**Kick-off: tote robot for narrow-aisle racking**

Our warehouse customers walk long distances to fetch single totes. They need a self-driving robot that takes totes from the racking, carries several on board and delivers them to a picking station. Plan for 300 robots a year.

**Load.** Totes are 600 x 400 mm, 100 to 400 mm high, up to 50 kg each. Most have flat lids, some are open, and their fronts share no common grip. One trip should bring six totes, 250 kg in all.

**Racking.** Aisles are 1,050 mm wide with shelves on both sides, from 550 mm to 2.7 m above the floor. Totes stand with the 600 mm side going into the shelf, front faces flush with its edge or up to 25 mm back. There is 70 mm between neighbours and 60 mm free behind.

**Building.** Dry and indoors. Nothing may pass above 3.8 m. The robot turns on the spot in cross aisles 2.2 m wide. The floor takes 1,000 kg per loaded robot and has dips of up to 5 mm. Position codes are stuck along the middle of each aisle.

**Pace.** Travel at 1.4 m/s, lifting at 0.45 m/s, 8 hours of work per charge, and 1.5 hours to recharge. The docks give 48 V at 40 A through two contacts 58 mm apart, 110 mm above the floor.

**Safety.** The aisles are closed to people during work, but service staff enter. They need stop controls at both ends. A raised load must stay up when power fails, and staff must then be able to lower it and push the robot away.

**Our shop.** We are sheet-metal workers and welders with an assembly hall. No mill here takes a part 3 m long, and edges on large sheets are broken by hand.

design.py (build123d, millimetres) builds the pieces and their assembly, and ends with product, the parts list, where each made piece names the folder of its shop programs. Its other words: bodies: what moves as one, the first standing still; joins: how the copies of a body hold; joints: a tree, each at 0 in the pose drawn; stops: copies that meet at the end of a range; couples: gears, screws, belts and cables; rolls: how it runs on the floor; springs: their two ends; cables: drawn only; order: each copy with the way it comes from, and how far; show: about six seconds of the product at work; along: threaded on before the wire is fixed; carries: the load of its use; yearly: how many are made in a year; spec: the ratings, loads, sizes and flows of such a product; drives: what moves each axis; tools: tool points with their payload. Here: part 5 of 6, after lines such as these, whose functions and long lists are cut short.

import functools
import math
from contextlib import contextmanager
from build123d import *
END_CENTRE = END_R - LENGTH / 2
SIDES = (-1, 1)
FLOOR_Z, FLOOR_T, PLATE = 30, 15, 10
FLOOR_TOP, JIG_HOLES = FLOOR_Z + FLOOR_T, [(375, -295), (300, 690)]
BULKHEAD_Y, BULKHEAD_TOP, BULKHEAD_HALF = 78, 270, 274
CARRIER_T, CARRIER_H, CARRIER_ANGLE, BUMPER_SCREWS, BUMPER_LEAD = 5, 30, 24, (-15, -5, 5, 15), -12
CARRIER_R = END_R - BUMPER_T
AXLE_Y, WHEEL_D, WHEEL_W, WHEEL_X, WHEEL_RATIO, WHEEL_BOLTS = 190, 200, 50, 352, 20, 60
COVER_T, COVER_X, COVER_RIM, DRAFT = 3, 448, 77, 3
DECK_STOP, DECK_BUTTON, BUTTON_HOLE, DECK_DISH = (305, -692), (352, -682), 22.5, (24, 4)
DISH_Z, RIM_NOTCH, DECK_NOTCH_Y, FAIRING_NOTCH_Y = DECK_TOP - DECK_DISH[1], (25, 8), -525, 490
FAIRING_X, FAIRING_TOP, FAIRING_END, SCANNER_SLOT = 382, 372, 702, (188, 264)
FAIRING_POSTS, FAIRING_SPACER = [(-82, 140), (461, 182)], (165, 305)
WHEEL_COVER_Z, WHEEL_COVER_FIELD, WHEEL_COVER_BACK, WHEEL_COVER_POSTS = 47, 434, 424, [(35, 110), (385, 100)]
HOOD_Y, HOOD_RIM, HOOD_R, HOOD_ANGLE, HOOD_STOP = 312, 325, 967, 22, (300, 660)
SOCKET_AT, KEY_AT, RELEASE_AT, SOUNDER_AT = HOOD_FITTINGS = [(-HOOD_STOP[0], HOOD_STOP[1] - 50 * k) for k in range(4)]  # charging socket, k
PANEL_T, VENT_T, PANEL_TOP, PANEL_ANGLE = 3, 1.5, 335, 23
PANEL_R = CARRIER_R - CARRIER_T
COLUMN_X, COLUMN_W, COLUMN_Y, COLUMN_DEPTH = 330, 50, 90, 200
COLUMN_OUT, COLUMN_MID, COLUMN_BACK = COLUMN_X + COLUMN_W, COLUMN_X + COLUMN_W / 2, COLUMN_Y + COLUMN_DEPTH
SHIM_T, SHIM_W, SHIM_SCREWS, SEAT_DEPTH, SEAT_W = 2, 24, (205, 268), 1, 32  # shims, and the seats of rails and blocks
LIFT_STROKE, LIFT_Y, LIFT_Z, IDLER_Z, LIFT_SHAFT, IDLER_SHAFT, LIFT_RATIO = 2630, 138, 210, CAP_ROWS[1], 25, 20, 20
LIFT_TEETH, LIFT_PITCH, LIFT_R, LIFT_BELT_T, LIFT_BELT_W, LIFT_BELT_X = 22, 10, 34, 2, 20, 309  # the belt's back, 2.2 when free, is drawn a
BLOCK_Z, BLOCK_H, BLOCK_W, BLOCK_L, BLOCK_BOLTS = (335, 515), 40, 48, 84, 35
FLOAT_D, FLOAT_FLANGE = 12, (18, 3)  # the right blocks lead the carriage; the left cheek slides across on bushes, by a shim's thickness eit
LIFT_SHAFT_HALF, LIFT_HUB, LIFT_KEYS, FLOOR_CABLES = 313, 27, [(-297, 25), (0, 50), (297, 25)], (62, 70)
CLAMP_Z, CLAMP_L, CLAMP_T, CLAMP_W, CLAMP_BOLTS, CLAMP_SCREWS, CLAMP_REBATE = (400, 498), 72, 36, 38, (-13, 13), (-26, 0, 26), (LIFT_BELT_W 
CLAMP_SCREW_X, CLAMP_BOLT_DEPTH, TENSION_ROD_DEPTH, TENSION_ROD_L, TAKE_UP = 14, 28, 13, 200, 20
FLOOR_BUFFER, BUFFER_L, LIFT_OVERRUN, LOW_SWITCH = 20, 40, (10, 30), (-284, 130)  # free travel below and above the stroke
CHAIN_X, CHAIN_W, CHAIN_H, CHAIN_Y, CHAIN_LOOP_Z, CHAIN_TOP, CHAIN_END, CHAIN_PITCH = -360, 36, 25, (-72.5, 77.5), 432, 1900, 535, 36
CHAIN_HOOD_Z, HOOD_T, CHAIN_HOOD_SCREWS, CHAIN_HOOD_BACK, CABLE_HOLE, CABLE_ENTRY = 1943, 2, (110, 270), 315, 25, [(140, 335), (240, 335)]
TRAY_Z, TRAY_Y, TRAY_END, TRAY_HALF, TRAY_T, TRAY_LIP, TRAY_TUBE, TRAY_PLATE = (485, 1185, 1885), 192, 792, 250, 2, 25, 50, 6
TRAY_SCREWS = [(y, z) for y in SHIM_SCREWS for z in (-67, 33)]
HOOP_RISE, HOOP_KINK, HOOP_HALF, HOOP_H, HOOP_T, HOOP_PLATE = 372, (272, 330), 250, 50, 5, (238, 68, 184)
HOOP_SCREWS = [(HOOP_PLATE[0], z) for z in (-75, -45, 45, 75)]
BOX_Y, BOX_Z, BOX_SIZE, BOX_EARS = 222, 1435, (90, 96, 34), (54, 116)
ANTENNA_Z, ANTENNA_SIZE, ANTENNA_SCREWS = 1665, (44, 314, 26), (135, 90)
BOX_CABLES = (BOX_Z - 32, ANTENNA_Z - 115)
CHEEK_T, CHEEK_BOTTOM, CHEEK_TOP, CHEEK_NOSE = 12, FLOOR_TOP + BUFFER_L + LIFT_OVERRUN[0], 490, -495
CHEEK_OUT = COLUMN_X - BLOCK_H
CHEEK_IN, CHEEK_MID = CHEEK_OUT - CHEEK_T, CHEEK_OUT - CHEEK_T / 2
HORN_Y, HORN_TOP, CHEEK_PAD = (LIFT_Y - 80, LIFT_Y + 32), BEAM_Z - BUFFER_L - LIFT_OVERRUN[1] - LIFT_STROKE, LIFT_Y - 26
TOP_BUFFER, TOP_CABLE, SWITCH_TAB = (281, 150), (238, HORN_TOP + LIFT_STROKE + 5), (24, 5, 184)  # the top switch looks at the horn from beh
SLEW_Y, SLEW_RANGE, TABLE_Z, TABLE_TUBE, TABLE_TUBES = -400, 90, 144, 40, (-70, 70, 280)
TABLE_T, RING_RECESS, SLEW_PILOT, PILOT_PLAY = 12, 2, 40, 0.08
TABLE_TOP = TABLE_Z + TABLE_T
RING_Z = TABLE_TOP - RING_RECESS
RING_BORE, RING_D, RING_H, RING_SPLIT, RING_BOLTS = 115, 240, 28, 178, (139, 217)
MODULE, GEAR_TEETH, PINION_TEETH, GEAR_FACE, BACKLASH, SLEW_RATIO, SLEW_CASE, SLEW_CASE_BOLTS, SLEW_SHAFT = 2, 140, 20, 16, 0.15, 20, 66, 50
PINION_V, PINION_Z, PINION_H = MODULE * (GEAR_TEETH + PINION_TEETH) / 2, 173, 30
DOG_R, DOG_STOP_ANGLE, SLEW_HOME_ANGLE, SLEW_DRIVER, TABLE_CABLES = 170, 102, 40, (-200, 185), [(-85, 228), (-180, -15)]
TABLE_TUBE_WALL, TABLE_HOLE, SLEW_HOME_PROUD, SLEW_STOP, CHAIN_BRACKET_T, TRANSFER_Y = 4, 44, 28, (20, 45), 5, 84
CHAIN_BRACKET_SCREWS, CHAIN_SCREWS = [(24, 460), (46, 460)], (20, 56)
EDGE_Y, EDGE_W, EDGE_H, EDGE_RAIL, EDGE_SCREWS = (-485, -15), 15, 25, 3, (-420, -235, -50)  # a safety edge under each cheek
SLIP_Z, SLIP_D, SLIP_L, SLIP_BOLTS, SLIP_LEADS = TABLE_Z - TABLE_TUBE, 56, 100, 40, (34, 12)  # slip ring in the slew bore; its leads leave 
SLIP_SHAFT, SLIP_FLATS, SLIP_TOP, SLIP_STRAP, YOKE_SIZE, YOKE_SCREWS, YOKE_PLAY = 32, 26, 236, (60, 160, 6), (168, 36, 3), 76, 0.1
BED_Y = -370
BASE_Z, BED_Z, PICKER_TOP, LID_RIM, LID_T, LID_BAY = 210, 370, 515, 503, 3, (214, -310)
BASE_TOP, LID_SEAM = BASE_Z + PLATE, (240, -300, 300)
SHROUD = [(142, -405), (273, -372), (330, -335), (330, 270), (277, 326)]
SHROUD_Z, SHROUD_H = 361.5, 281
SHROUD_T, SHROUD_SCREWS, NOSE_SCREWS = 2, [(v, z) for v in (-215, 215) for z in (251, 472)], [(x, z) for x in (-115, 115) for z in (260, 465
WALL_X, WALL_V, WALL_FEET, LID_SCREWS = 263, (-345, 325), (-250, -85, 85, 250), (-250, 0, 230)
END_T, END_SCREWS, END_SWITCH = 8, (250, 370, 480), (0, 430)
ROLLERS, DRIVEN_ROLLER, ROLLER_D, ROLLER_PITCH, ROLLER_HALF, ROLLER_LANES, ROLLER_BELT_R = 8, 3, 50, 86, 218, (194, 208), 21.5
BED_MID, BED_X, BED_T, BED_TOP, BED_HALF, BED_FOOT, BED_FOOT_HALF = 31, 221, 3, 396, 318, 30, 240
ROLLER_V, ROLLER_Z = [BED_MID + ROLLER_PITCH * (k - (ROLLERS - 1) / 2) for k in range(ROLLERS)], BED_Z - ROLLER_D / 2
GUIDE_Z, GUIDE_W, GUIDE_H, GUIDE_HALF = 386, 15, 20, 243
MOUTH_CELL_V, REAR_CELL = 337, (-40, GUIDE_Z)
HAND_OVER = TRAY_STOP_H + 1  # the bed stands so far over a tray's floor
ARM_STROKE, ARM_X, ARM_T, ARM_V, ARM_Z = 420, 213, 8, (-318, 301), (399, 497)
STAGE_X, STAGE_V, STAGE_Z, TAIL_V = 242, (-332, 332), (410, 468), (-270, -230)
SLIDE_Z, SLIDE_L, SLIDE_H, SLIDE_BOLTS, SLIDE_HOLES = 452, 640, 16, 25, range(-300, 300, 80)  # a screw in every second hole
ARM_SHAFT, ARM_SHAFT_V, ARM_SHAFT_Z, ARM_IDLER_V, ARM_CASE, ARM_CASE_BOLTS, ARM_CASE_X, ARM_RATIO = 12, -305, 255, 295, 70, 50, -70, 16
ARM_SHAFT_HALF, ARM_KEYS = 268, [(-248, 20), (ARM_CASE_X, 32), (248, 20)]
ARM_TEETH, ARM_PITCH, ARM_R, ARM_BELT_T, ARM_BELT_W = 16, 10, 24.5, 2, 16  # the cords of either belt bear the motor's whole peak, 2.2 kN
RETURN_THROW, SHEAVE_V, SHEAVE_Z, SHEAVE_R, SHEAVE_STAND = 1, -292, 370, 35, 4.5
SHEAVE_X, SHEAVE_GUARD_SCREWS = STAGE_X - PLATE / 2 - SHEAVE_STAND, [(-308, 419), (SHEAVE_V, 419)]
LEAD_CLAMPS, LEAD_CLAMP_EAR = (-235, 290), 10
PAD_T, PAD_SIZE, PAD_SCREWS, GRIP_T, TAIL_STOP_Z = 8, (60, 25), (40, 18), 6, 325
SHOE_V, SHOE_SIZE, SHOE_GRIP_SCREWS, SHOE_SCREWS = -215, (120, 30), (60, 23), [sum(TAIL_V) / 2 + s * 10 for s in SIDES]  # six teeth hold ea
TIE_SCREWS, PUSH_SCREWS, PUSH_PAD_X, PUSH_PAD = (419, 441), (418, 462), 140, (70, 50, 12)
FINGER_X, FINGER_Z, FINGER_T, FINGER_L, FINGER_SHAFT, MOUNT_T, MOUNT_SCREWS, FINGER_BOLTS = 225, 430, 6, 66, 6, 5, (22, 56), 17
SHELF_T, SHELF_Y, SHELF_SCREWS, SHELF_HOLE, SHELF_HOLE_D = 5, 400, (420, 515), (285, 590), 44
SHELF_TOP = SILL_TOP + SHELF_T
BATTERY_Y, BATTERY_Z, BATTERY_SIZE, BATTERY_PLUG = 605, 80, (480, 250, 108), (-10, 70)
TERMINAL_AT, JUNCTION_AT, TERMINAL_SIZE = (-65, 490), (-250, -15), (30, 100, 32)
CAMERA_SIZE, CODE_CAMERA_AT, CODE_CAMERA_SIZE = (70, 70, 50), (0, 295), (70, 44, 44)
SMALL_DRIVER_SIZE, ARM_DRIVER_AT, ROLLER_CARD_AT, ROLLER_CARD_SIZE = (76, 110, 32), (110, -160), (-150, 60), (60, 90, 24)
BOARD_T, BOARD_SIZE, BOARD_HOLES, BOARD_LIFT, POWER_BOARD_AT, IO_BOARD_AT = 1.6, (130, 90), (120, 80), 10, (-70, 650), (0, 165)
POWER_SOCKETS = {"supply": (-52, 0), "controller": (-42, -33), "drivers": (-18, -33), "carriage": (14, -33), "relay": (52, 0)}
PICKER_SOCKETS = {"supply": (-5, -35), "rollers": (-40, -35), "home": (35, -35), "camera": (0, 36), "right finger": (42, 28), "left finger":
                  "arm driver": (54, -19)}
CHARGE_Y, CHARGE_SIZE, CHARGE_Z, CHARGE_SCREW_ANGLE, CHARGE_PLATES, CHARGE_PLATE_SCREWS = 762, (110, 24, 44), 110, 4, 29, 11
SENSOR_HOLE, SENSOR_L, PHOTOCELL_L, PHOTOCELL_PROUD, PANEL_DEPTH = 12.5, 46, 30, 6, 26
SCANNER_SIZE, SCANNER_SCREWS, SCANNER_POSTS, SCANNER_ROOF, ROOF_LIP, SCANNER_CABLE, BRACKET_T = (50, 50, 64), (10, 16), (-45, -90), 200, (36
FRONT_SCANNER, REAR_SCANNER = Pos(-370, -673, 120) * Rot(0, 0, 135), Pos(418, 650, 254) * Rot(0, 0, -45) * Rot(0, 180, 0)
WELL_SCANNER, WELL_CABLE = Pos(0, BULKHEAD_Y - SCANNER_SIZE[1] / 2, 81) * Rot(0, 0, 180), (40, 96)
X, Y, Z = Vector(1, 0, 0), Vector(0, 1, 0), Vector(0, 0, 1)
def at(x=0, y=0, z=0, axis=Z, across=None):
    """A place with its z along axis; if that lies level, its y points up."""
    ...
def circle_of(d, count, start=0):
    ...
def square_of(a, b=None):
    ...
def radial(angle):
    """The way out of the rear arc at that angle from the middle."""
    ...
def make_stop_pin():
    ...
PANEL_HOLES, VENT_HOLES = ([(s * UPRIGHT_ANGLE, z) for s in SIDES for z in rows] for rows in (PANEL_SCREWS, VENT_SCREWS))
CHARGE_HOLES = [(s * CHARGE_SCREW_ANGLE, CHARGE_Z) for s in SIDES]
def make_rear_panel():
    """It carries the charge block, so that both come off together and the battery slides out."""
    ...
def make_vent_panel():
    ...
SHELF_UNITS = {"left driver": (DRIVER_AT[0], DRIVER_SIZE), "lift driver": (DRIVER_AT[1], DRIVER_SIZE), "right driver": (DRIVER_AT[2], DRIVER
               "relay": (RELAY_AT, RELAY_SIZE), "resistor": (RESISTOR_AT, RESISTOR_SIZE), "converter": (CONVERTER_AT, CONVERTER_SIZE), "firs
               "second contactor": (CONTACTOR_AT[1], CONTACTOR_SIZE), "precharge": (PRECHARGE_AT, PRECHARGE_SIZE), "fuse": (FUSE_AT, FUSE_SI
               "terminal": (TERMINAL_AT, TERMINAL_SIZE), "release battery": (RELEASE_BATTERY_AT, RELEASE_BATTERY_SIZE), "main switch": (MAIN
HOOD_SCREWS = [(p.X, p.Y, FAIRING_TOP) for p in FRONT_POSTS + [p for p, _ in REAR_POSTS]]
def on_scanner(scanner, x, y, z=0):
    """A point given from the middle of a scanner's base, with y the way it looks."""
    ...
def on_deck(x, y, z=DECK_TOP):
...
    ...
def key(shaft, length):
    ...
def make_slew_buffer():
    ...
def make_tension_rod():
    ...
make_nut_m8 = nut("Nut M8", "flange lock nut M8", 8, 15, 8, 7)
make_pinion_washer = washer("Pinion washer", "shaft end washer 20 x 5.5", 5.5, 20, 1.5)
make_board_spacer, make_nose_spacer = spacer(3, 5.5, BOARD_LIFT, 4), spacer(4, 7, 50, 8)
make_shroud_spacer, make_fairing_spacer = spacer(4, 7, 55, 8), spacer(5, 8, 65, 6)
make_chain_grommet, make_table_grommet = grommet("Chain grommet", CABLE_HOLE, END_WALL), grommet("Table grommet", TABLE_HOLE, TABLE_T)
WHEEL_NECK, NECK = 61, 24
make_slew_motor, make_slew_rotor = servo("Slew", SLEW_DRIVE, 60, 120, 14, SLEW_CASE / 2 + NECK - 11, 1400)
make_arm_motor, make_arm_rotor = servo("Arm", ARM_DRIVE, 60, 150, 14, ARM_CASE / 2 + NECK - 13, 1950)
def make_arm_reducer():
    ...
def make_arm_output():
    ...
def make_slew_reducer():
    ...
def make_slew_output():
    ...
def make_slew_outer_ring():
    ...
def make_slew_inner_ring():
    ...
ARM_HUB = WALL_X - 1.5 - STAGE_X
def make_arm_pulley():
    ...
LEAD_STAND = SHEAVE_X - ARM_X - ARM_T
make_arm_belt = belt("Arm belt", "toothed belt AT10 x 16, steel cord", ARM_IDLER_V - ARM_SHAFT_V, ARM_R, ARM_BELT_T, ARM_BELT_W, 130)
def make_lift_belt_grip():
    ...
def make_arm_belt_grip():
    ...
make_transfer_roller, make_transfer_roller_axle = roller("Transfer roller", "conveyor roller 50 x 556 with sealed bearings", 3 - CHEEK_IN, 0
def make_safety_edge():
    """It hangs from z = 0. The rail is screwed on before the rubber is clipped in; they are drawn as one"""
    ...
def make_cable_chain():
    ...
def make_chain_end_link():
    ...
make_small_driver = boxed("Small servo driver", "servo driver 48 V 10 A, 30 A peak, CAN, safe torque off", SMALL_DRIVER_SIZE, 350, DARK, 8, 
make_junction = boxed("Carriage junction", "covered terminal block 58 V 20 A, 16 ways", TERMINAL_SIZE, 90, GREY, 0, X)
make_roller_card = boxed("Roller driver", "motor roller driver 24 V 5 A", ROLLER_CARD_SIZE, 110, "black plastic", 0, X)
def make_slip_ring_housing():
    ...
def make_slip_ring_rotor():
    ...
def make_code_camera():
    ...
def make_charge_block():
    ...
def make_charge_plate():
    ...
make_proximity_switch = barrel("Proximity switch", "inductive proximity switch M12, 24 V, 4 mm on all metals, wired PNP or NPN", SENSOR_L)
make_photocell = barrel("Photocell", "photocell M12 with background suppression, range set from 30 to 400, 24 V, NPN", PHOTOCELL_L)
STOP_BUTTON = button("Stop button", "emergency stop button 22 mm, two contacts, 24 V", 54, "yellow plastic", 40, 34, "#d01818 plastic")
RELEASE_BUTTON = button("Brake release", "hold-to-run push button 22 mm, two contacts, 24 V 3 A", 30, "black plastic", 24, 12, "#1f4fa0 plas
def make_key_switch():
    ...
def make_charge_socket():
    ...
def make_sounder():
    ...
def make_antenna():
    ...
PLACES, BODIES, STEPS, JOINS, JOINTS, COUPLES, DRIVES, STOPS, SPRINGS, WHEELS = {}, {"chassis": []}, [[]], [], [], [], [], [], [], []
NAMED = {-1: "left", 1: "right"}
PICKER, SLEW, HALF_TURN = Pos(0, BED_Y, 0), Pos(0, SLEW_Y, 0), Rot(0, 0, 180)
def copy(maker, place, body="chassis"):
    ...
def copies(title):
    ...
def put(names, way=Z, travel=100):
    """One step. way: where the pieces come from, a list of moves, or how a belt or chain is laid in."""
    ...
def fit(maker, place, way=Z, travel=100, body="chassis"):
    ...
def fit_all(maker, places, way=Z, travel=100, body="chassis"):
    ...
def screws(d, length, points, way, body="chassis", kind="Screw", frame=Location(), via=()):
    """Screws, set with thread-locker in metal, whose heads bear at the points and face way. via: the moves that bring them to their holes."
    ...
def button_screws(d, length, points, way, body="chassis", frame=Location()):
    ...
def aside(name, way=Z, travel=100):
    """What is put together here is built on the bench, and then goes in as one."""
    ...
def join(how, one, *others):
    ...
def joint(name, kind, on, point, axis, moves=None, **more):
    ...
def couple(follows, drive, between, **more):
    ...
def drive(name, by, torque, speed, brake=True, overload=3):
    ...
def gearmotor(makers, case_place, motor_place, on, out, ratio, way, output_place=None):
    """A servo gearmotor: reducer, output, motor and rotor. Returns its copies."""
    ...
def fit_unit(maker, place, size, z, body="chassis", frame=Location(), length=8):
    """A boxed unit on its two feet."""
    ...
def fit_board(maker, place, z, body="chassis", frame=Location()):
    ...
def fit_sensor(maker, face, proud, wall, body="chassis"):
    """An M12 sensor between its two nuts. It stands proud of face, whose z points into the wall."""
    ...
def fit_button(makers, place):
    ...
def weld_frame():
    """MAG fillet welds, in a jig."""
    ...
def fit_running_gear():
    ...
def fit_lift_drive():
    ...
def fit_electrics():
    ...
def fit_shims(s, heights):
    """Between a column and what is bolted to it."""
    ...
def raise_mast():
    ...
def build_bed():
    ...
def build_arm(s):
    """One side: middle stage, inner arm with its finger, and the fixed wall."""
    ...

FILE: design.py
def build_arms():
    on_shaft = lambda x, axis=X: PICKER * at(x, ARM_SHAFT_V, ARM_SHAFT_Z, axis)
    tray_height = TRAY_Z[0] - BED_Z + HAND_OVER
    # The controller lets the arms out only toward a shelf or a tray; "after" names the lowest tray
    joint("reach", "slide", "picker", (STAGE_X + 15, BED_Y, SLIDE_Z), Y, "stages", range=[0, ARM_STROKE], after={"lift": tray_height})
    joint("arm tips", "slide", "stages", (STAGE_X - 15, BED_Y, SLIDE_Z), Y, "arms", range=[0, ARM_STROKE])
    joint("arm shaft", "hinge", "picker", on_shaft(0).position, X)
    fit(make_arm_shaft, on_shaft(0), body="arm shaft")
    fit(key(ARM_SHAFT, ARM_KEYS[1][1]), on_shaft(ARM_CASE_X), Z, 30, "arm shaft")
    unit = gearmotor((make_arm_reducer, make_arm_output, make_arm_motor, make_arm_rotor), on_shaft(ARM_CASE_X), PICKER * at(ARM_CASE_X, ARM_SHAFT_V + ARM_CASE / 2 + NECK, ARM_SHAFT_Z, Y), "picker", "arm shaft", ARM_RATIO, (-X, 260))
    per_turn = ARM_TEETH * ARM_PITCH
    drive("reach", unit[2:], 1.27 * ARM_RATIO * 0.9 * 2000 * math.pi / per_turn, 50 / ARM_RATIO * per_turn)
    for k, (s, (x, length)) in enumerate(zip(SIDES, ARM_KEYS[::2]), 1):
        fit(key(ARM_SHAFT, length), on_shaft(x), Z, 30, "arm shaft")
        place = on_shaft(s * STAGE_X, X * s)
        pulley = fit(make_arm_pulley, place, X * s, 60, "arm shaft")
        fit(screw("Set screw", 4, 6), place * at(ARM_SHAFT / 2 + 6, 0, (ARM_BELT_W / 2 + 1 + ARM_HUB) / 2, X), place.x_axis.direction, 20, "arm shaft")
        with aside(f"{NAMED[s]} arm", X * s):
            build_arm(s)
        belt_copy = fit(make_arm_belt, on_shaft(s * STAGE_X), "threaded", body="picker")
        tail = (s * STAGE_X, SHOE_V, ARM_SHAFT_Z + ARM_R)
        grip = fit(make_arm_belt_grip, PICKER * at(*tail, -Z, Y), [-Z * 3, X * -s * 60], body="stages")
        screws(3, 14, [(tail[0] + x, tail[1] + v, tail[2] - GRIP_T) for v, x in square_of(*SHOE_GRIP_SCREWS)], -Z, "stages", frame=PICKER)
        couple(f"{NAMED[s]} arm idler", "arm shaft", [f"Arm idler-{k}", pulley], belt=belt_copy)
    couple("arm shaft", "reach", [pulley, grip], belt=belt_copy, ratio=-360 / per_turn)
    push_v, push_z, tie_v = ARM_V[0] - ARM_T, sum(PUSH_SCREWS) / 2, STAGE_V[0] - ARM_T
    fit(make_push_bar, PICKER * Pos(0, push_v + ARM_T / 2, push_z), -Y, body="arms")
    screws(4, 16, [(s * (ARM_X + ARM_T / 2), push_v, z) for s in SIDES for z in PUSH_SCREWS], -Y, "arms", frame=PICKER)
    fit_all(make_push_pad, [PICKER * at(s * PUSH_PAD_X, ARM_V[0], push_z, Y) for s in SIDES], body="arms")
    button_screws(4, 16, [(s * PUSH_PAD_X + k * PUSH_PAD[0] / 3.5, push_v, push_z) for s in SIDES for k in SIDES], -Y, "arms", PICKER)
    fit(make_tie_bar, PICKER * Pos(0, tie_v + ARM_T / 2, sum(TIE_SCREWS) / 2), -Y, body="stages")
    screws(4, 16, [(s * STAGE_X, tie_v, z) for s in SIDES for z in TIE_SCREWS], -Y, "stages", frame=PICKER)
    with aside("end plate", -Y):
        fit(make_picker_end_plate, PICKER * Pos(0, WALL_V[0], 0), body="picker")
        fit_sensor(make_proximity_switch, PICKER * at(END_SWITCH[0], WALL_V[0], END_SWITCH[1], -Y), 4, END_T, "picker")
        fit_sensor(make_photocell, PICKER * at(REAR_CELL[0], WALL_V[0], REAR_CELL[1], -Y), PHOTOCELL_PROUD, END_T, "picker")
    screws(5, 20, [(s * WALL_MID, WALL_V[0] - END_T, z) for s in SIDES for z in END_SCREWS], -Y, "picker", frame=PICKER)


def build_picker():
    ring = SLEW * Pos(0, 0, RING_Z)
    put([copy(make_slew_outer_ring, ring, "carriage"), copy(make_slew_inner_ring, ring, "picker")])
    fit(make_slew_gear, ring * Pos(0, 0, RING_H), body="picker")
    fit(make_picker_base, PICKER * Pos(0, 0, BASE_Z), body="picker")
    screws(8, 55, [(*p, BASE_TOP) for p in circle_of(RING_BOLTS[0], 8, 22.5)], Z, "picker", frame=SLEW)
    fit(make_stop_pin, SLEW * at(*dog_track(0), BASE_Z, -Z), -Z, body="picker")
    screws(8, 25, [(*dog_track(0), BASE_TOP)], Z, "picker", frame=SLEW)
    fit(make_slip_ring_yoke, SLEW * Pos(0, 0, BASE_TOP), body="picker")
    screws(4, 12, [(s * YOKE_SCREWS, 0, BASE_TOP + YOKE_SIZE[2]) for s in SIDES], Z, "picker", frame=SLEW)
    for maker, unit in zip((make_small_driver, make_roller_card, make_code_camera), PICKER_UNITS):
        fit_unit(maker, *unit, BASE_TOP, "picker", PICKER, 12)
    fit_board(make_picker_board, IO_BOARD_AT, BASE_TOP, "picker", PICKER)
    build_bed()
    with aside("arms", -Y, 750):
        build_arms()
    screws(5, 20, [(*p, BASE_Z) for p in [(s * WALL_MID, v) for s in SIDES for v in WALL_FEET] + arm_case_bolts()], -Z, "picker", frame=PICKER)
    for s in SIDES:
        fit_all(make_shroud_spacer, [PICKER * at(s * (WALL_X + PLATE), *p, X * s) for p in SHROUD_SCREWS], X * s, 30, "picker")
        fit(make_side_shroud, PICKER * at(0, 0, SHROUD_Z, Z * s, X * s), X * s, body="picker")
        button_screws(4, 10, [(s * SHROUD[2][0], *p) for p in SHROUD_SCREWS], X * s, "picker", PICKER)
    fit_all(make_nose_spacer, [PICKER * at(x, WALL_V[0] - END_T, z, -Y) for x, z in NOSE_SCREWS], -Y, 30, "picker")
    fit(make_nose_shroud, PICKER * Pos(0, 0, SHROUD_Z), -Y, body="picker")
    button_screws(4, 10, [(x, SHROUD[0][1], z) for x, z in NOSE_SCREWS], -Y, "picker", PICKER)
    fit(make_picker_lid, PICKER, body="picker")
    button_screws(4, 10, [(s * WALL_MID, v, PICKER_TOP) for s in SIDES for v in LID_SCREWS], Z, "picker", PICKER)


def hang_carriage():
    ends = -LIFT_OVERRUN[0], LIFT_STROKE + LIFT_OVERRUN[1]  # from buffer to buffer; the controller uses the stroke only
    joint("lift", "slide", "chassis", (0, LIFT_Y, BLOCK_Z[0]), Z, "carriage", range=list(ends))
    joint("slew", "hinge", "carriage", (0, SLEW_Y, TABLE_TOP + RING_H / 2), Z, "picker", range=[-SLEW_RANGE, SLEW_RANGE])
    joint("slew pinion", "hinge", "carriage", (0, SLEW_Y + PINION_V, PINION_Z), Z)
    with aside("carriage", [Z * 200, -Y * 1100]):
        table = fit(make_carriage_table, SLEW * Pos(0, 0, TABLE_Z), body="carriage")
        tubes = fit_all(make_carriage_tube, [SLEW * Pos(0, v, TABLE_Z - TABLE_TUBE / 2) for v in TABLE_TUBES], -Z, body="carriage")
        join("weld", table, *tubes, fit(make_gear_guard, SLEW * Pos(0, 0, TABLE_TOP) * HALF_TURN, body="carriage"), fit(make_pinion_guard, SLEW * Pos(0, 0, TABLE_TOP), body="carriage"))
        for s, make_cheek in zip(SIDES, (make_left_carriage_cheek, make_carriage_cheek)):
            join("weld", fit(make_cheek, Pos(s * CHEEK_MID, 0, 0), X * s, body="carriage"), table, *tubes)
        slip_ring = SLEW * Pos(0, 0, SLIP_Z)
        join("weld", fit(make_slip_ring_strap, slip_ring, -Z, body="carriage"), *tubes[:2])
        put([copy(make_slip_ring_housing, slip_ring, "carriage"), copy(make_slip_ring_rotor, slip_ring, "picker")])
        screws(4, 12, [(*p, -SLIP_STRAP[2]) for p in SLIP_SCREWS], -Z, "carriage", frame=slip_ring)
        fit_all(make_safety_edge, [Pos(s * CHEEK_MID, 0, CHEEK_BOTTOM) for s in SIDES], -Z, body="carriage")
        button_screws(4, 10, [(s * CHEEK_MID, y, CHEEK_BOTTOM - EDGE_RAIL) for s in SIDES for y in EDGE_SCREWS], -Z, "carriage")
        fit_all(make_table_grommet, [SLEW * Pos(*p, TABLE_TOP) for p in TABLE_CABLES], body="carriage")
        bridge = at(0, TRANSFER_Y, ROLLER_Z, X)  # this roller carries the tote across the gap between bed and tray
        put([copy(make_transfer_roller_axle, bridge, "carriage"), copy(make_transfer_roller, bridge, "transfer roller")], Z, 200)
        joint("transfer roller", "hinge", "carriage", bridge.position, -X)
        for s in SIDES:
            button_screws(6, 20, [(s * CHEEK_OUT, TRANSFER_Y, ROLLER_Z)], X * s, "carriage")
        case, mesh = SLEW * Pos(0, PINION_V, TABLE_Z - SLEW_CASE / 2), Rot(0, 0, 180 / PINION_TEETH)
        unit = gearmotor((make_slew_reducer, make_slew_output, make_slew_motor, make_slew_rotor), case, case * at(SLEW_CASE / 2 + NECK, 0, 0, X, -Z), "carriage", "slew pinion", SLEW_RATIO, (-Z, 120), case * mesh)
        screws(5, 20, [(x, PINION_V + v, TABLE_TOP) for x, v in square_of(SLEW_CASE_BOLTS)], Z, "carriage", frame=SLEW)
        hub = SLEW * Pos(0, PINION_V, PINION_Z) * mesh
        fit(key(SLEW_SHAFT, 22), hub * Pos(0, 0, 14) * Rot(0, 0, -90), [hub.x_axis.direction * 8, Z * 60], body="slew pinion")
        pinion = fit(make_slew_pinion, hub, body="slew pinion")
        fit(make_pinion_washer, hub * Pos(0, 0, PINION_H), body="slew pinion")
        button_screws(5, 12, [(0, PINION_V, PINION_Z + PINION_H + 1.5)], Z, "slew pinion", SLEW)
        on_table = [SLEW * Pos(*dog_track(s * DOG_STOP_ANGLE), TABLE_TOP) for s in SIDES]
        stops = fit_all(make_slew_stop, on_table, body="carriage")
        screws(10, 25, [(*dog_track(s * DOG_STOP_ANGLE), TABLE_Z) for s in SIDES], -Z, "carriage", frame=SLEW)
        for stop, place in zip(stops, on_table):
            join("press", stop, fit(make_slew_buffer, place, body="carriage"))
        fit_sensor(make_proximity_switch, SLEW * at(*dog_track(SLEW_HOME_ANGLE), TABLE_TOP, -Z), SLEW_HOME_PROUD, TABLE_T, "carriage")
        fit_unit(make_small_driver, SLEW_DRIVER, SMALL_DRIVER_SIZE, TABLE_TOP, "carriage", SLEW, 12)
        fit_unit(make_junction, JUNCTION_AT, TERMINAL_SIZE, TABLE_TOP, "carriage", SLEW, 12)
        with aside("picker", Z, 400):
            build_picker()
        screws(8, 30, [(*p, TABLE_Z) for p in circle_of(RING_BOLTS[1], 8, 22.5)], -Z, "carriage", frame=SLEW)
    ratio = GEAR_TEETH / PINION_TEETH
    couple("slew pinion", "slew", [pinion, "Slew gear-1"], ratio=-ratio)
    drive("slew", unit[2:], 0.64 * SLEW_RATIO * ratio * 0.85, 3000 * 6 / SLEW_RATIO / ratio)
    # All sixteen screws go 7 deep into the blocks
    fit_all(make_block_shim, [at(CHEEK_OUT - SEAT_DEPTH, LIFT_Y, z, X) for z in BLOCK_Z], Y, 60, "carriage")
    screws(6, 20, [(CHEEK_IN, *p) for p in block_bolts()], -X, "carriage", via=[-X * 60, Z * 300])
    fit_all(make_float_bush, [at(SHIM_T - CHEEK_IN, *p, -X) for p in block_bolts()], [X * 80, Z * 300], body="carriage")
    screws(6, 25, [(SHIM_T + FLOAT_FLANGE[1] - CHEEK_IN, *p) for p in block_bolts()], X, "carriage", via=[X * 60, Z * 300])
    for s in SIDES:
        # Each end of a belt has its clamp. The rod draws the lower one up to tension the belt, and then its bolts are tightened in the slots.
        for z in CLAMP_Z:
            place = at(s * LIFT_BELT_X, LIFT_Y - LIFT_R, z, Z * s, X * s)
            fit(make_belt_clamp, place, [-Y * 5, Z * 300], body="carriage")
            screws(8, 25, [(s * CHEEK_IN, CLAMP_BOLT_Y, z + up) for up in CLAMP_BOLTS], X * -s, "carriage", via=[X * -s * 60, Z * 300])
            grip = fit(make_lift_belt_grip, place, [Z * 350, X * -s * 100], body="carriage")
            screws(5, 45, [(s * LIFT_BELT_X + x, LIFT_Y - LIFT_R - CLAMP_T, z + up) for x, up in CLAMP_SCREW_PLACES], -Y, "carriage")
        on_rod = lambda z, axis=Z: at(s * LIFT_BELT_X, LIFT_Y - LIFT_R - TENSION_ROD_DEPTH, z, axis)
        fit(make_tension_rod, on_rod((sum(CLAMP_Z) + TENSION_ROD_L) / 2), Z, TENSION_ROD_L + 10, "carriage")
        for k, z in zip(SIDES, CLAMP_Z):
            fit(make_nut_m8, on_rod(z + k * CLAMP_L / 2, Z * k), [Z * k * 20, -Y * 50, X * s * 150], body="carriage")
    couple("lift shaft", "lift", ["Lift pulley-2", grip], belt="Lift belt-2", ratio=-360 / (LIFT_TEETH * LIFT_PITCH))
    STOPS.extend({"joint": "lift", "at": end, "between": ["Carriage cheek-1", rubber]} for end, rubber in zip(ends, ("Floor buffer-2", "Top buffer-2")))
    fit(make_chain_bracket, Location(), Z, 200, "carriage")
    screws(6, 16, [(-CHEEK_OUT - CHAIN_BRACKET_T, *p) for p in CHAIN_BRACKET_SCREWS], -X, "carriage")
    put([copy(make_cable_chain, Pos(CHAIN_X, 0, 0)), copy(make_chain_end_link, Pos(CHAIN_X, 0, 0), "carriage")], -X)
    for y, top, body in ((CHAIN_Y[1], CHAIN_TOP, "chassis"), (CHAIN_Y[0], CHAIN_END, "carriage")):
        button_screws(5, 12 if body == "chassis" else 8, [(CHAIN_X, y + CHAIN_H / 2 - 2.5, top - z) for z in CHAIN_SCREWS], -Y, body)


def close_covers():
    def panel_screws(holes, thickness):
        for angle, z in holes:
            button_screws(5, 12, [radial(angle) * (PANEL_R + thickness) - Y * END_CENTRE + Z * z], radial(angle))

    with aside("rear panel", Y):
        face = CHARGE_Y + CHARGE_SIZE[1]
        fit(make_rear_panel, Pos(0, -END_CENTRE, 0))
        fit(make_charge_block, Pos(0, 0, CHARGE_Z), -Y)
        panel_screws(CHARGE_HOLES, PANEL_T)
        fit_all(make_charge_plate, [Pos(s * CHARGE_PLATES, face, CHARGE_Z) for s in SIDES], Y)
        screws(4, 16, [(s * CHARGE_PLATES + k * CHARGE_PLATE_SCREWS, face + 4, CHARGE_Z) for s in SIDES for k in SIDES], Y, kind="Countersunk screw")
    panel_screws(PANEL_HOLES, PANEL_T)
    fit(make_vent_panel, Pos(0, -END_CENTRE, 0), Y)
    panel_screws(VENT_HOLES, VENT_T)
    with aside("hood"):
        fit(make_rear_hood, Location())
        for makers, place in zip((STOP_BUTTON, [make_charge_socket], [make_key_switch], RELEASE_BUTTON, [make_sounder]), (HOOD_STOP, *HOOD_FITTINGS)):
            fit_button(makers, Pos(*place, FAIRING_TOP))
    button_screws(5, 12, HOOD_SCREWS, Z)
    for s, make_fairing, make_wheel_cover in ((-1, make_left_fairing, make_left_wheel_cover), (1, make_right_fairing, make_right_wheel_cover)):
        fit(make_fairing_spacer, at(s * COLUMN_OUT, *FAIRING_SPACER, X * s), X * s)
        fit(make_fairing, Location(), X * s)
        button_screws(5, 12, [(s * COVER_X, *p) for p in [*FAIRING_POSTS, FAIRING_SPACER]], X * s)
        fit(make_wheel_cover, Location(), X * s)
        button_screws(5, 12, [(s * WHEEL_COVER_FIELD, *p) for p in WHEEL_COVER_POSTS], X * s)
    with aside("stop box", X):
        fit(make_button_box, at(COLUMN_OUT, BOX_Y, BOX_Z, X))
        fit_button(STOP_BUTTON, at(COLUMN_OUT + BOX_SIZE[2], BOX_Y, BOX_Z, X))
    button_screws(4, 10, [(COLUMN_OUT + COVER_T, BOX_Y + y, BOX_Z + z) for y, z in square_of(*BOX_EARS)], X)
    for maker, rise in zip((make_antenna, make_antenna_housing), ANTENNA_SCREWS[::-1]):
        fit(maker, at(COLUMN_OUT, BOX_Y, ANTENNA_Z, X), X)
        button_screws(4, 10, [(COLUMN_OUT + COVER_T, BOX_Y, ANTENNA_Z + s * rise) for s in SIDES], X)

def hang_trays():
    hoop_face, tray_face = COLUMN_X - TRAY_PLATE, COLUMN_X - TRAY_PLATE - SHIM_T
    for k, z in enumerate(TRAY_Z, 1):
        with aside(f"tray {k}", Y, 700):
            beam = fit(make_tray_beam, Pos(0, TRAY_Y + TRAY_TUBE / 2, z - TRAY_T - TRAY_TUBE / 2))
            arms = fit_all(make_tray_arm, [Pos(s * (TRAY_HALF - 7), TRAY_Y + TRAY_TUBE, z - TRAY_T) for s in SIDES])
            join("weld", beam, *arms, *fit_all(make_tray_plate, [Pos(s * (tray_face + TRAY_PLATE / 2), TRAY_Y, z) for s in SIDES], Z, 150), fit(make_tray_stop, Pos(0, TRAY_Y, z), -Y))
            join("weld", fit(make_tray_pan, Pos(0, TRAY_Y, z)), beam, *arms, *fit_all(make_tray_guide, [at(0, 0, z + TRAY_LIP / 2, Z * s, X * s) for s in SIDES]))
        with aside(f"hoop {k}", Y, 700):
            join("weld", fit(make_guard_hoop, Pos(0, 0, z + HOOP_RISE)), *fit_all(make_hoop_plate, [Pos(s * (hoop_face + TRAY_PLATE / 2), HOOP_PLATE[0], z + HOOP_RISE) for s in SIDES], Z, 150))
        for s in SIDES:
            fit_shims(s, sorted({z + up for _, up in TRAY_SCREWS}))
            screws(8, 20, [(s * tray_face, y, z + up) for y, up in TRAY_SCREWS], X * -s)
            screws(8, 16, [(s * hoop_face, y, z + up + HOOP_RISE) for y, up in HOOP_SCREWS], X * -s)
    fit(make_chain_hood, Pos(-COLUMN_OUT, COLUMN_Y, CHAIN_HOOD_Z), -X)
    button_screws(5, 8, [(-COLUMN_OUT - HOOD_T, y, CHAIN_HOOD_Z) for y in CHAIN_HOOD_SCREWS], -X)


for stage_of_work in (weld_frame, fit_running_gear, fit_lift_drive, fit_electrics, raise_mast, hang_carriage, close_covers, hang_trays):
    stage_of_work()


# ---------------------------------------------------------------- cables
# 48 V: battery (46 Ah, 100 A) -> lockable main switch -> fuse of 100 A -> two contactors of 150 A in series -> three servo drivers (30 A, 90 A peak), on 25 mm2 and 16 mm2.
#   The first contactor closes first and charges the drivers through 22 ohm (2.3 A); the second follows after half a second.
#   The braking resistor hangs on the lift driver's chopper. The converter has the fuse of 15 A, the carriage that of 20 A in its terminal block.
# Charging: plus contact (40 A) -> charge relay -> fuse of 50 A -> main switch -> battery. The controller closes the relay only in the dock, so the bare contacts are dead elsewhere.
#   The socket in the hood (30 A) takes a service charger to the same fuse, past the relay: it wakes a pack that has cut off, and feeds the converter meanwhile.
#   The pack reports charge, current, cell voltages and temperature on a CAN line of its own, by which the controller docks, and ends or refuses a charge.
# 24 V: converter (16 A) -> power board -> controller with lamp, sounder and floor camera (2 A), safety controller with scanners, switches and contactor coils (2 A),
#   drivers' logic and brakes (3 A), carriage logic and brakes (2 A), and through two relays in series the motor rail for rollers and fingers (4 A).
#   The converter also keeps the release battery (1.5 Ah) charged, which feeds the release button by way of the key.
# Left wheel, lift and right wheel: the three servo drivers in that order, each with a motor cable (phases and brake), an encoder cable,
#   and a cable from the safety controller (two channels of torque off with brake control, and the encoder's echo).
# CAN, with the 24 V for logic: controller -> left, lift and right driver -> terminal block -> carriage junction -> slew driver, picker board -> code camera, arm driver.
# Ethernet: the controller has a line to the safety controller, to both corner scanners and to the floor camera. A coax joins its radio to the antenna.
# Warning: the controller's outputs drive the lamp (green ready, amber moving, red fault) and the sounder. Both start two seconds before the robot moves from rest, and pulse while the lift comes down.
# Carriage: one hybrid chain cable (48 V 15 A, 24 V logic, 24 V motor rail, CAN, torque off, safety edges) from the terminal block through the left column and the chain to the junction.
#   From there one cable goes to the slew driver, which runs the slew motor and its brake and reads the home switch, one to the two safety edges in series, and two through the slip ring:
#   48 V and torque off to the arm driver, both 24 V rails and CAN to the picker board. The cables that roll, in the chain and round the sheaves, bend at 7.5 diameters or more.
#   The arm driver runs the arm motor and its brake, and holds the torque to the rated value, so that a jammed tote loads fingers, belts and stops no further.
# Picker board: two H-bridges and encoder inputs for the fingers; ports for roller driver, code camera and arm driver.
#   Rear cell made and mouth cell clear: a tote is stowed. Both clear: the bed is empty. While the mouth cell is covered, lift, slew and wheels stay still.
# Stop circuit: three stop buttons, two bumpers, two edges, three scanners, the key and both lift switches end on the safety controller. A button, a bumper, an edge or the top switch takes the torque off
#   all five servo drivers, which closes their brakes whatever the bus holds, and drops both contactors and the motor rail. The start button resets it,
#   but only if the contactors' mirror contacts and the motor rail have been read back open.
#   A scanner's warning field has the controller slow down; its stop field brings a braked ramp and then torque off. With the lift down, a corner's field frees itself when clear.
#   With the lift raised, the well's scanner watches deck and well, and any field that was entered stays tripped until the start button is pressed, so nothing comes down on one who has stepped in.
#   The lift creeps at 100 mm/s through its last 200 mm; the well's scanner is muted for the last 60, where the carriage enters its beam, and the edges guard the rest.
#   The scanners see obstacles and have no safety rating: the robot works in aisles that are closed to people. Buttons, bumpers and edges are the rated devices.
#   The low switch is made in the last 35 mm of the way down and homes the lift. While it is open, the safety controller holds the wheels to 0.5 m/s.
#   The top switch trips 5 over the stroke, from the side, and leaves 25 to stop in before the buffers.
# Key: run, tow, lower, recover. At tow and lower it takes the torque off and feeds 24 V from the release battery to the release button, which works only while it is held, and needs no controller and no main battery.
#   Tow: the button opens both wheel brakes. Lower: it opens the lift's brake, and the carriage sinks against the motor's windings.
#   The same 24 V closes the lift driver's dynamic brake relay, which shorts them before the brake has opened. In the wheel drivers that relay is not linked.
#   Recover: while the button is held, the safety controller bridges top switch, bumpers and edges, and lets the drives creep away from the one that has tripped.
CABLES, RED, ORANGE, GREEN = [], "red rubber", "orange rubber", "green rubber"


def cable(d, *way, finish="black rubber"):
    """A cable along corners, each bent at three diameters or at the radius that follows it; a body's name holds for the corners after it."""
    body, corners, through = "chassis", [], []
    for item in way:
        if isinstance(item, str):
            body = item
        elif isinstance(item, (int, float)):
            corners[-1][2] = item - 0.1
        else:
            corners.append([body, Vector(item), 3 * d + 0.3])
    ways = [(b[1] - a[1]).normalized() for a, b in zip(corners, corners[1:])]
    for (body, spot, radius), a, b in zip(corners, ways[:1] + ways, ways + ways[-1:]):
        run = radius * math.tan(math.radians(a.get_angle(b)) / 2)
        for point, heading in [(spot - a * run, a), (spot + b * run, b)] if run > 0.01 else [(spot, a)]:
            through.append([body, list(point), list(heading)])
    CABLES.append({"d": d, "finish": finish, "through": through})


def socket(unit, along, across=0):
    """A socket in the row on top of a unit on the electronics plate."""
    place, size = SHELF_UNITS[unit]
    return Vector(place[0] + across, place[1] + along, SHELF_TOP + size[2] + 8)


def down_to(end, z):
    """The last two corners of a cable that comes at height z and drops into its socket."""
    return (end.X, end.Y, z), end


def up_from(start, z):
    return down_to(start, z)[::-1]


def bay_cable(d, start, end, z, *via, finish="black rubber"):
    """A cable that crosses the bay at height z. start: a socket, or the corners up to where it turns toward that height."""
    lead = start if isinstance(start, list) else [start]
    x, y, _ = lead[-1]
    cable(d, *lead, (x, y, z), *[(*p, z) for p in via], *down_to(end, z), finish=finish)


def board_socket(name):
    return Vector(*POWER_BOARD_AT, SHELF_TOP + BOARD_LIFT + BOARD_T + 8) + Vector(POWER_SOCKETS[name])


def under_hood(place):
    """The terminal at the end of a fitting in the hood."""
    return Vector(*place, FAIRING_TOP - PANEL_DEPTH)


def hood_cable(d, place, dy, end, *via, finish="black rubber"):
    """It leaves a fitting's side, and runs over the other cables."""
    start = under_hood(place) + Vector(math.sqrt(10 ** 2 - dy ** 2), dy, 6)
    cable(d, start, start + X * 20, *[(*p, start.Z) for p in via], *down_to(end, start.Z), finish=finish)


def wire_supply():
    (riser, middle), plug, plug_z = SHELF_HOLE, BATTERY_SIZE[0] / 2 + 14, BATTERY_Z + BATTERY_PLUG[1]
    from_battery = lambda dy: [(plug, middle + dy, plug_z), (riser + 2, middle + dy, plug_z)]
    from_dock = lambda z, x, y: [radial(CHARGE_SCREW_ANGLE + 0.6) * (PANEL_R - 6) - Y * END_CENTRE + Z * z, (200, 748, z), (x, 728, z), (x, y, z)]
    bay_cable(9, from_battery(-10), socket("main switch", 20), 362, finish=RED)
    bay_cable(9, from_battery(10), socket("right driver", 38), 332)
    bay_cable(9, socket("main switch", -20), socket("fuse", -22), 322, (256, 458), (262, 560), finish=RED)
    bay_cable(9, socket("fuse", 20), socket("first contactor", 18), 322, finish=RED)
    bay_cable(9, socket("first contactor", -18), socket("second contactor", -18), 322, finish=RED)
    bay_cable(9, socket("second contactor", 18), socket("right driver", 52), 330, finish=RED)
    bay_cable(3, socket("second contactor", -9), socket("precharge", -9), 304)
    bay_cable(3, socket("second contactor", 9), socket("precharge", 9), 304)
    bay_cable(8, socket("right driver", 26), socket("lift driver", 26), 324, finish=RED)
    bay_cable(8, socket("right driver", 12), socket("lift driver", 12), 364)
    bay_cable(8, socket("lift driver", 52), socket("left driver", 26), 364, finish=RED)
    bay_cable(8, socket("lift driver", 39), socket("left driver", 12), 324)
    bay_cable(8, socket("lift driver", 0), socket("terminal", 0), 364)
    bay_cable(6, socket("lift driver", -12), socket("resistor", -12), 318)
    bay_cable(6, from_dock(CHARGE_Z + 8, riser - 11, middle), socket("charge relay", -10), 288, finish=RED)
    bay_cable(6, socket("charge relay", 10), socket("fuse", 6), 288, finish=RED)
    cable(6, *from_dock(CHARGE_Z + 22, riser - 9, middle + 30), (plug, middle + 30, CHARGE_Z + 22))
    hood_cable(6, SOCKET_AT, 0, socket("fuse", 12.5, -4), finish=RED)
    bay_cable(6, under_hood(SOCKET_AT), socket("left driver", 0), 319.5)
    bay_cable(6, socket("fuse", -8), socket("converter", 24), 316, finish=RED)
    bay_cable(6, socket("left driver", 42), socket("converter", -24), 318)
    bay_cable(6, socket("converter", 0), board_socket("supply"), 284)
    bay_cable(5, board_socket("controller"), socket("controller", 54), 300)
    bay_cable(5, board_socket("drivers"), socket("left driver", 54), 314)
    bay_cable(6, board_socket("carriage"), socket("terminal", 40), 280)
    for s, unit in zip(SIDES, ("left driver", "right driver")):
        motor = lambda x, z: [f"{NAMED[s]} rocker", (s * x, AXLE_Y, z), (s * x, AXLE_Y, 200), "chassis", (s * (x + 35), 290, 200), (s * (x + 35), 385, 200)]
        bay_cable(8, motor(130, 154), socket(unit, -45), 324, finish=ORANGE)
        bay_cable(6, motor(108, 150), socket(unit, -55), 318, finish=GREEN)
    bay_cable(8, (0, 350, 264), socket("lift driver", -45), 326, finish=ORANGE)
    bay_cable(6, (0, 378, 260), socket("lift driver", -55), 318, finish=GREEN)
    left, (entry, entry_z), x = -COLUMN_OUT - 42, CABLE_ENTRY[0], CHAIN_X + 2
    (moving, fixed), r, over = CHAIN_Y, (CHAIN_Y[1] - CHAIN_Y[0]) / 2, CHAIN_END + 32
    junction = Vector(JUNCTION_AT[0], SLEW_Y + JUNCTION_AT[1] + TERMINAL_SIZE[1] / 2, TABLE_TOP + TERMINAL_SIZE[2] / 2)
    cable(10, *up_from(socket("terminal", -26), 291), (TERMINAL_AT[0], 402, 291), (left, 402, 291), (left, 290, 291), (left, 230, entry_z - 2), (left, entry, entry_z - 2), (x, entry, entry_z - 2),
          (x, entry, CHAIN_HOOD_Z + 4.5), (x, fixed, CHAIN_HOOD_Z + 4.5), (x, fixed, CHAIN_LOOP_Z - r), r, (x, moving, CHAIN_LOOP_Z - r), r,
          "carriage", (x, moving, CHAIN_END), (x, moving, over), (-264, 30, over), (-264, 30, junction.Z), (junction.X, -120, junction.Z), junction)


def wire_control():
    bay_cable(4, socket("controller", -16), socket("left driver", -16), 312, finish=GREEN)
    bay_cable(4, socket("left driver", -24), socket("lift driver", -21), 312, finish=GREEN)
    bay_cable(4, socket("lift driver", -28), socket("right driver", -24), 312, finish=GREEN)
    bay_cable(4, socket("right driver", -2), socket("terminal", 14), 364, (80, 480), finish=GREEN)
    bay_cable(5, socket("relay", -18), socket("right driver", -34), 314)
    bay_cable(5, socket("relay", -10), socket("lift driver", -36), 318)
    bay_cable(5, socket("relay", -2), socket("left driver", -34), 322, (45, 465))
    bay_cable(4, socket("relay", 6), socket("terminal", -12), 312)
    bay_cable(5, socket("relay", 14), socket("controller", 10), 314, (95, 580), finish=GREEN)
    bay_cable(4, socket("relay", 36), board_socket("relay"), 312)
    bay_cable(4, socket("relay", 44), socket("second contactor", 0), 312)
    bay_cable(4, socket("relay", 52), socket("first contactor", 0), 312)
    bay_cable(3, socket("controller", 34), socket("charge relay", 0), 324)
    (entry, entry_z), inside = CABLE_ENTRY[1], COLUMN_MID + 2

    def down_the_column(x, y, dy, dz, lane, z, to):
        right = COLUMN_OUT + 24 - dy
        return [(x, y, 600), (x, entry + dy, 420), (x, entry + dy, entry_z + dz), (right, entry + dy, entry_z + dz), (right, entry + 70, z), (right, lane, z), (to, lane, z)]

    switch = [(CHEEK_MID, HORN_Y[1] + 2 + SENSOR_L, TOP_CABLE[1]), (CHEEK_MID, *TOP_CABLE), (inside, *TOP_CABLE)]
    bay_cable(4, switch + down_the_column(inside, TOP_CABLE[0], 6, 0, 385, 284, 240), socket("relay", -32), 312)
    button = [(COLUMN_OUT + 15, BOX_Y, BOX_Z - 10), (COLUMN_OUT + 15, BOX_Y, BOX_CABLES[0]), (inside, BOX_Y, BOX_CABLES[0])]
    bay_cable(4, button + down_the_column(inside, BOX_Y, 0, 0, 391, 290, 250), socket("relay", -25), 316)
    antenna = lambda k: [(COLUMN_OUT + 11, BOX_Y + 1.5 * k, ANTENNA_Z - ANTENNA_SCREWS[1] + 12), (COLUMN_OUT + 11, BOX_Y + 1.5 * k, BOX_CABLES[1]), (inside - 8 + 2 * k, BOX_Y + 1.5 * k, BOX_CABLES[1]),
                         *down_the_column(inside - 8 + 2 * k, BOX_Y + 1.5 * k, -6, 2 * k, 362, 275 + 3 * k, 8 * k - 280)]
    bay_cable(3, antenna(1), socket("controller", -34), 298)
    bay_cable(3, antenna(-1), socket("controller", -26), 298)
    bay_cable(4, [(LOW_SWITCH[0], BULKHEAD_Y - 5 + SENSOR_L, LOW_SWITCH[1]), (LOW_SWITCH[0], 133, LOW_SWITCH[1]), (LOW_SWITCH[0], 133, 162), (-200, 133, 162), (-200, 368, 162), (182, 368, 162)], socket("relay", -39), 312, (195, 440))
    floor, (gate, gate_z) = FLOOR_TOP + 6, FLOOR_CABLES
    to_bay = lambda x, y, riser: [(x, -600, floor), (x, 0, floor), (x, 50, gate_z), (x, y, gate_z), (riser, y, gate_z)]
    scanner = lambda k: [on_scanner(FRONT_SCANNER, -SCANNER_SIZE[0] / 2, SCANNER_CABLE[1] + 3 * k, 15), on_scanner(FRONT_SCANNER, SCANNER_CABLE[0], SCANNER_CABLE[1] + 3 * k, 15),
                         on_deck(SCANNER_CABLE[0], SCANNER_CABLE[1] + 3 * k, floor), (-200, -690 - 3 * k, floor)]
    bay_cable(4, scanner(1) + to_bay(4 - gate, 391, 214), socket("relay", -67), 312)
    bay_cable(4, scanner(-1) + to_bay(-4 - gate, 380, -236), socket("controller", -44), 298, finish=GREEN)
    lead, inward = radial(BUMPER_LEAD) * CARRIER_R - Y * END_CENTRE + Z * (FLOOR_TOP + CARRIER_H / 2), -radial(BUMPER_LEAD)
    front = Vector(-lead.X, -lead.Y, lead.Z)
    bay_cable(4, [front, front - inward * 60, *to_bay(gate - 6, 385, 206)], socket("relay", -60), 316)
    deck = lambda place, k: [(*place, DISH_Z - PANEL_DEPTH), (*place, floor), (270, place[1] + 6 * k, floor), (gate + 60 + 6 * k, 6 * k - 630, floor)]
    bay_cable(4, deck(DECK_STOP, 0) + to_bay(gate, 379, 198), socket("relay", -53), 320)
    bay_cable(4, deck(DECK_BUTTON, 1) + to_bay(gate + 6, 373, 190), socket("relay", -46), 324)
    bay_cable(4, [lead, lead + inward * 22, (-194, 396, lead.Z), (230, 396, lead.Z)], socket("relay", 22), 320)
    bay_cable(4, under_hood(HOOD_STOP), socket("relay", 66), 312)
    hood_cable(4, KEY_AT, 0, socket("relay", 29, -3.5), (150, 580))
    bay_cable(4, under_hood(KEY_AT), under_hood(RELEASE_AT), 331)
    pack = socket("release battery", -25, 3)  # right under the key switch
    cable(4, (pack.X, pack.Y, FAIRING_TOP - PANEL_DEPTH), pack)
    bay_cable(4, socket("converter", 12), socket("release battery", 25), 311)
    for dy, unit, via in ((-5, "left driver", (-180, 520)), (0, "lift driver", (-60, 545)), (5, "right driver", (40, 560))):
        hood_cable(4, RELEASE_AT, dy, socket(unit, 19), via)
    bay_cable(3, under_hood(SOUNDER_AT), socket("controller", 0), 320)
    gauge = BATTERY_Y + BATTERY_PLUG[0] - 27
    bay_cable(4, [(BATTERY_SIZE[0] / 2 + 14, gauge, 134), (298, gauge, 134), (298, SHELF_HOLE[1], 175)], socket("controller", 22), 340, finish=GREEN)
    x, z = WELL_CABLE
    bay_cable(4, [(SCANNER_SIZE[0] / 2, WELL_SCANNER.position.Y, z), (x, WELL_SCANNER.position.Y, z), (x, 354, z), (174, 354, z)], socket("relay", 29, 3.5), 330)
    rear = lambda k: [on_scanner(REAR_SCANNER, SCANNER_SIZE[0] / 2, 4 * k, 15), on_scanner(REAR_SCANNER, 50, 4 * k, 15), (322, 680 + 6 * k, REAR_SCANNER.position.Z - 15)]
    bay_cable(4, rear(-1), socket("relay", 59), 312)
    bay_cable(4, rear(1), socket("controller", 44), 296, finish=GREEN)
    bay_cable(5, [(0, AXLE_Y, FLOOR_TOP + CAMERA_SIZE[2] + 8), (0, AXLE_Y, 125), (0, 372, 125), (-255, 372, 125)], socket("controller", -54), 300, finish=GREEN)


def wire_picker():
    table, bed = (lambda x, v, z, y=y: Vector(x, y + v, z) for y in (SLEW_Y, BED_Y))
    row = lambda place, size, z, along: (place[0] + size[0] / 2 + 8, place[1] + along, z + size[2] / 2)
    slew_driver = lambda along: table(*row(SLEW_DRIVER, SMALL_DRIVER_SIZE, TABLE_TOP, along))
    arm_driver = lambda along: bed(*row(ARM_DRIVER_AT, SMALL_DRIVER_SIZE, BASE_TOP, along))
    roller_driver = lambda along: bed(*row(ROLLER_CARD_AT, ROLLER_CARD_SIZE, BASE_TOP, along))
    board = lambda name: bed(*IO_BOARD_AT, BASE_TOP + BOARD_LIFT + BOARD_T + 8) + Vector(PICKER_SOCKETS[name])

    junction = lambda along: table(*row(JUNCTION_AT, TERMINAL_SIZE, TABLE_TOP, along))

    def under_table(start, hole, dx, dv, z):
        return ["carriage", start, start + X * 12, table(hole[0] + dx, hole[1] + dv, start.Z), table(hole[0] + dx, hole[1] + dv, z)]

    (motor_hole, bore_hole), plugs, neck = TABLE_CABLES, TABLE_Z - SLEW_CASE / 2, SLEW_CASE / 2 + NECK
    start, end = junction(40), slew_driver(-35)
    cable(8, "carriage", start, start + X * 27, table(start.X + 27, 100, start.Z), table(-125, 100, start.Z), (-125, end.Y, end.Z), end)
    for d, x, v, z, along, dv, finish in ((6, neck + 78, 44, plugs + 7, 42, 11, ORANGE), (5, neck + 106, 40, plugs - 5, 32, 3, GREEN)):
        cable(d, *under_table(slew_driver(along), motor_hole, -dv, dv, z), table(x, motor_hole[1] + dv, z), table(x, PINION_V + v, z), finish=finish)
    home = table(*dog_track(SLEW_HOME_ANGLE), TABLE_TOP + SLEW_HOME_PROUD - SENSOR_L)
    cable(4, *under_table(slew_driver(22), motor_hole, 0, -8, 80), table(-95, 20, 80), *down_to(home, 80))
    low, end = SLIP_Z + SLIP_LEADS[1], arm_driver(44)
    for d, dv in ((8, 8), (6, -8)):
        cable(d, *under_table(junction(dv), bore_hole, 0, dv, low), table(-60, dv, low), table(-SLIP_LEADS[0], dv, low))
    cable(8, "picker", *up_from(table(0, 6, SLIP_TOP), 265), bed(190, -50, 265), (190, end.Y, end.Z), end)
    cable(6, "picker", *up_from(table(0, -6, SLIP_TOP), 300), *down_to(board("supply"), 300))
    edge_x, edge_z = CHEEK_MID - EDGE_W / 2, CHEEK_BOTTOM - 7
    cable(4, *under_table(junction(-24), bore_hole, -7, -14, edge_z), table(-edge_x, bore_hole[1] - 14, edge_z))
    cable(4, "carriage", *[table(s * edge_x, TABLE_TUBES[0], edge_z) for s in SIDES])
    flange = ARM_SHAFT_V + ARM_CASE / 2 + NECK
    for d, x, v, z, along, finish in ((6, 11, 108, 292, -8, ORANGE), (5, 9, 136, 288, 20, GREEN)):
        end = arm_driver(along)
        cable(d, "picker", bed(ARM_CASE_X + x, flange + v, z), bed(ARM_CASE_X + 30, flange + v, z), (178, end.Y, z), (178, end.Y, end.Z), end, finish=finish)
    end = arm_driver(32)
    cable(4, "picker", *up_from(board("arm driver"), 279), bed(172, 60, 279), (172, end.Y, 279), (172, end.Y, end.Z), end, finish=GREEN)
    end = roller_driver(-30)
    cable(5, "picker", bed(8 - BED_X, ROLLER_V[DRIVEN_ROLLER], ROLLER_Z - 9), bed(8 - BED_X, ROLLER_V[DRIVEN_ROLLER], 275), (-90, end.Y, 275), (-90, end.Y, end.Z), end)
    end = roller_driver(25)
    cable(4, "picker", *up_from(board("rollers"), 270), (-90, end.Y, 270), (-90, end.Y, end.Z), end)
    back = bed(0, CODE_CAMERA_AT[1] - CODE_CAMERA_SIZE[1] / 2, BASE_TOP + CODE_CAMERA_SIZE[2] - 6)
    cable(4, "picker", back, *down_to(board("camera"), back.Z), finish=GREEN)
    tail = WALL_V[0] + 4 - SENSOR_L
    cable(3, "picker", bed(0, tail, END_SWITCH[1]), bed(0, tail - 10, END_SWITCH[1]), bed(0, tail - 10, 308), bed(0, -300, 308), *down_to(board("home"), 308))
    (x, z), tail = REAR_CELL, WALL_V[0] + PHOTOCELL_PROUD - PHOTOCELL_L
    cable(3, "picker", bed(x, tail, z), bed(x, tail - 12, z), bed(x, tail - 12, 308), bed(x, -300, 308), *down_to(board("rear photocell"), 308))
    tail, outer = BED_X - PHOTOCELL_PROUD + PHOTOCELL_L, WALL_X - 8
    cable(3, "picker", *[bed(x, MOUTH_CELL_V, z) for x, z in ((tail, GUIDE_Z), (outer, GUIDE_Z), (outer, 293), (190, 293))], bed(190, 165, 293), *down_to(board("mouth photocell"), 293))
    for s in SIDES:
        side, upper, lower = NAMED[s], SHEAVE_Z + SHEAVE_R, SHEAVE_Z - SHEAVE_R
        plane, fixed = s * SHEAVE_X, s * (BED_X + BED_T + LEAD_STAND)
        # The finger's chain cable is clamped to arm and bed and runs round the sheave on the middle stage, and so keeps its length as the return belt does
        cable(4, "arms", bed(s * FINGER_X, ARM_V[1] - 72, FINGER_Z), bed(s * FINGER_X, 217, FINGER_Z), bed(plane, 200, FINGER_Z - 6), bed(plane, 160, upper), bed(plane, LEAD_CLAMPS[0] - 6, upper),
              "stages", bed(plane, SHEAVE_V - SHEAVE_R, upper), SHEAVE_R, bed(plane, SHEAVE_V - SHEAVE_R, lower), SHEAVE_R,
              "picker", bed(fixed, LEAD_CLAMPS[1] - 20, lower), bed(fixed, 310, lower), bed(fixed, 310, 285), bed(s * 100, 310, 285), *down_to(board(f"{side} finger"), 285))


wire_supply()
wire_control()
wire_picker()


if __name__ == "__main__":
    assembly = Compound(children=[
        *copies("Floor plate"),  # Floor plate
        *copies("Caster bridge"),  # Caster bridge
        *copies("Scanner post"),  # Scanner post
        *copies("Sill"),  # Sill
        *copies("Bulkhead"),  # Bulkhead
        *copies("Tower rib"),  # Tower rib
        *copies("Saddle"),  # Saddle
        *copies("Fairing post"),  # Fairing post
        *copies("Wheel cover post"),  # Wheel cover post
        *copies("Pivot lug"),  # Pivot lug
        *copies("Spring seat"),  # Spring seat
        *copies("Deck post"),  # Deck post
        *copies("Skirt"),  # Skirt
        *copies("Battery runner"),  # Battery runner
        *copies("Bumper carrier"),  # Bumper carrier
        *copies("Upright"),  # Upright
        *copies("Panel post"),  # Panel post
        *copies("Bulkhead grommet"),  # Bulkhead grommet
        *copies("Proximity switch"),  # Proximity switch
        *copies("Sensor nut"),  # Sensor nut
        *copies("Bumper"),  # Bumper
        *copies("Screw M5x12"),  # Screw M5x12
        *copies("Caster plate"),  # Caster plate
        *copies("Caster fork"),  # Caster fork
        *copies("Caster wheel"),  # Caster wheel
        *copies("Screw M6x12"),  # Screw M6x12
        *copies("Rocker spring"),  # Rocker spring
        *copies("Rocker"),  # Rocker
        *copies("Rocker boss"),  # Rocker boss
        *copies("Spring tab"),  # Spring tab
        *copies("Rocker bush"),  # Rocker bush
        *copies("Pivot pin"),  # Pivot pin
        *copies("Pin washer"),  # Pin washer
        *copies("Set screw M5x12"),  # Set screw M5x12
        *copies("Screw M8x16"),  # Screw M8x16
        *copies("Stop pin"),  # Stop pin
        *copies("Screw M8x25"),  # Screw M8x25
        *copies("Wheel reducer"),  # Wheel reducer
        *copies("Wheel hub"),  # Wheel hub
        *copies("Wheel motor"),  # Wheel motor
        *copies("Wheel rotor"),  # Wheel rotor
        *copies("Drive wheel"),  # Drive wheel
        *copies("Floor camera"),  # Floor camera
        *copies("Screw M4x10"),  # Screw M4x10
        *copies("Lift shaft"),  # Lift shaft
        *copies("Key 8x50"),  # Key 8x50
        *copies("Lift reducer"),  # Lift reducer
        *copies("Lift output"),  # Lift output
        *copies("Lift motor"),  # Lift motor
        *copies("Lift rotor"),  # Lift rotor
        *copies("Bearing housing"),  # Bearing housing
        *copies("Bearing 6005 inner ring"),  # Bearing 6005 inner ring
        *copies("Bearing 6005 outer ring"),  # Bearing 6005 outer ring
        *copies("Bearing 6004 inner ring"),  # Bearing 6004 inner ring
        *copies("Bearing 6004 outer ring"),  # Bearing 6004 outer ring
        *copies("Shaft spacer"),  # Shaft spacer
        *copies("Key 8x25"),  # Key 8x25
        *copies("Lift pulley"),  # Lift pulley
        *copies("Set screw M6x10"),  # Set screw M6x10
        *copies("Floor buffer"),  # Floor buffer
        *copies("Drive guard"),  # Drive guard
        *copies("Button screw M5x10"),  # Button screw M5x10
        *copies("Pulley guard"),  # Pulley guard
        *copies("Battery"),  # Battery
        *copies("Screw M8x30"),  # Screw M8x30
        *copies("Electronics plate"),  # Electronics plate
        *copies("Shelf grommet"),  # Shelf grommet
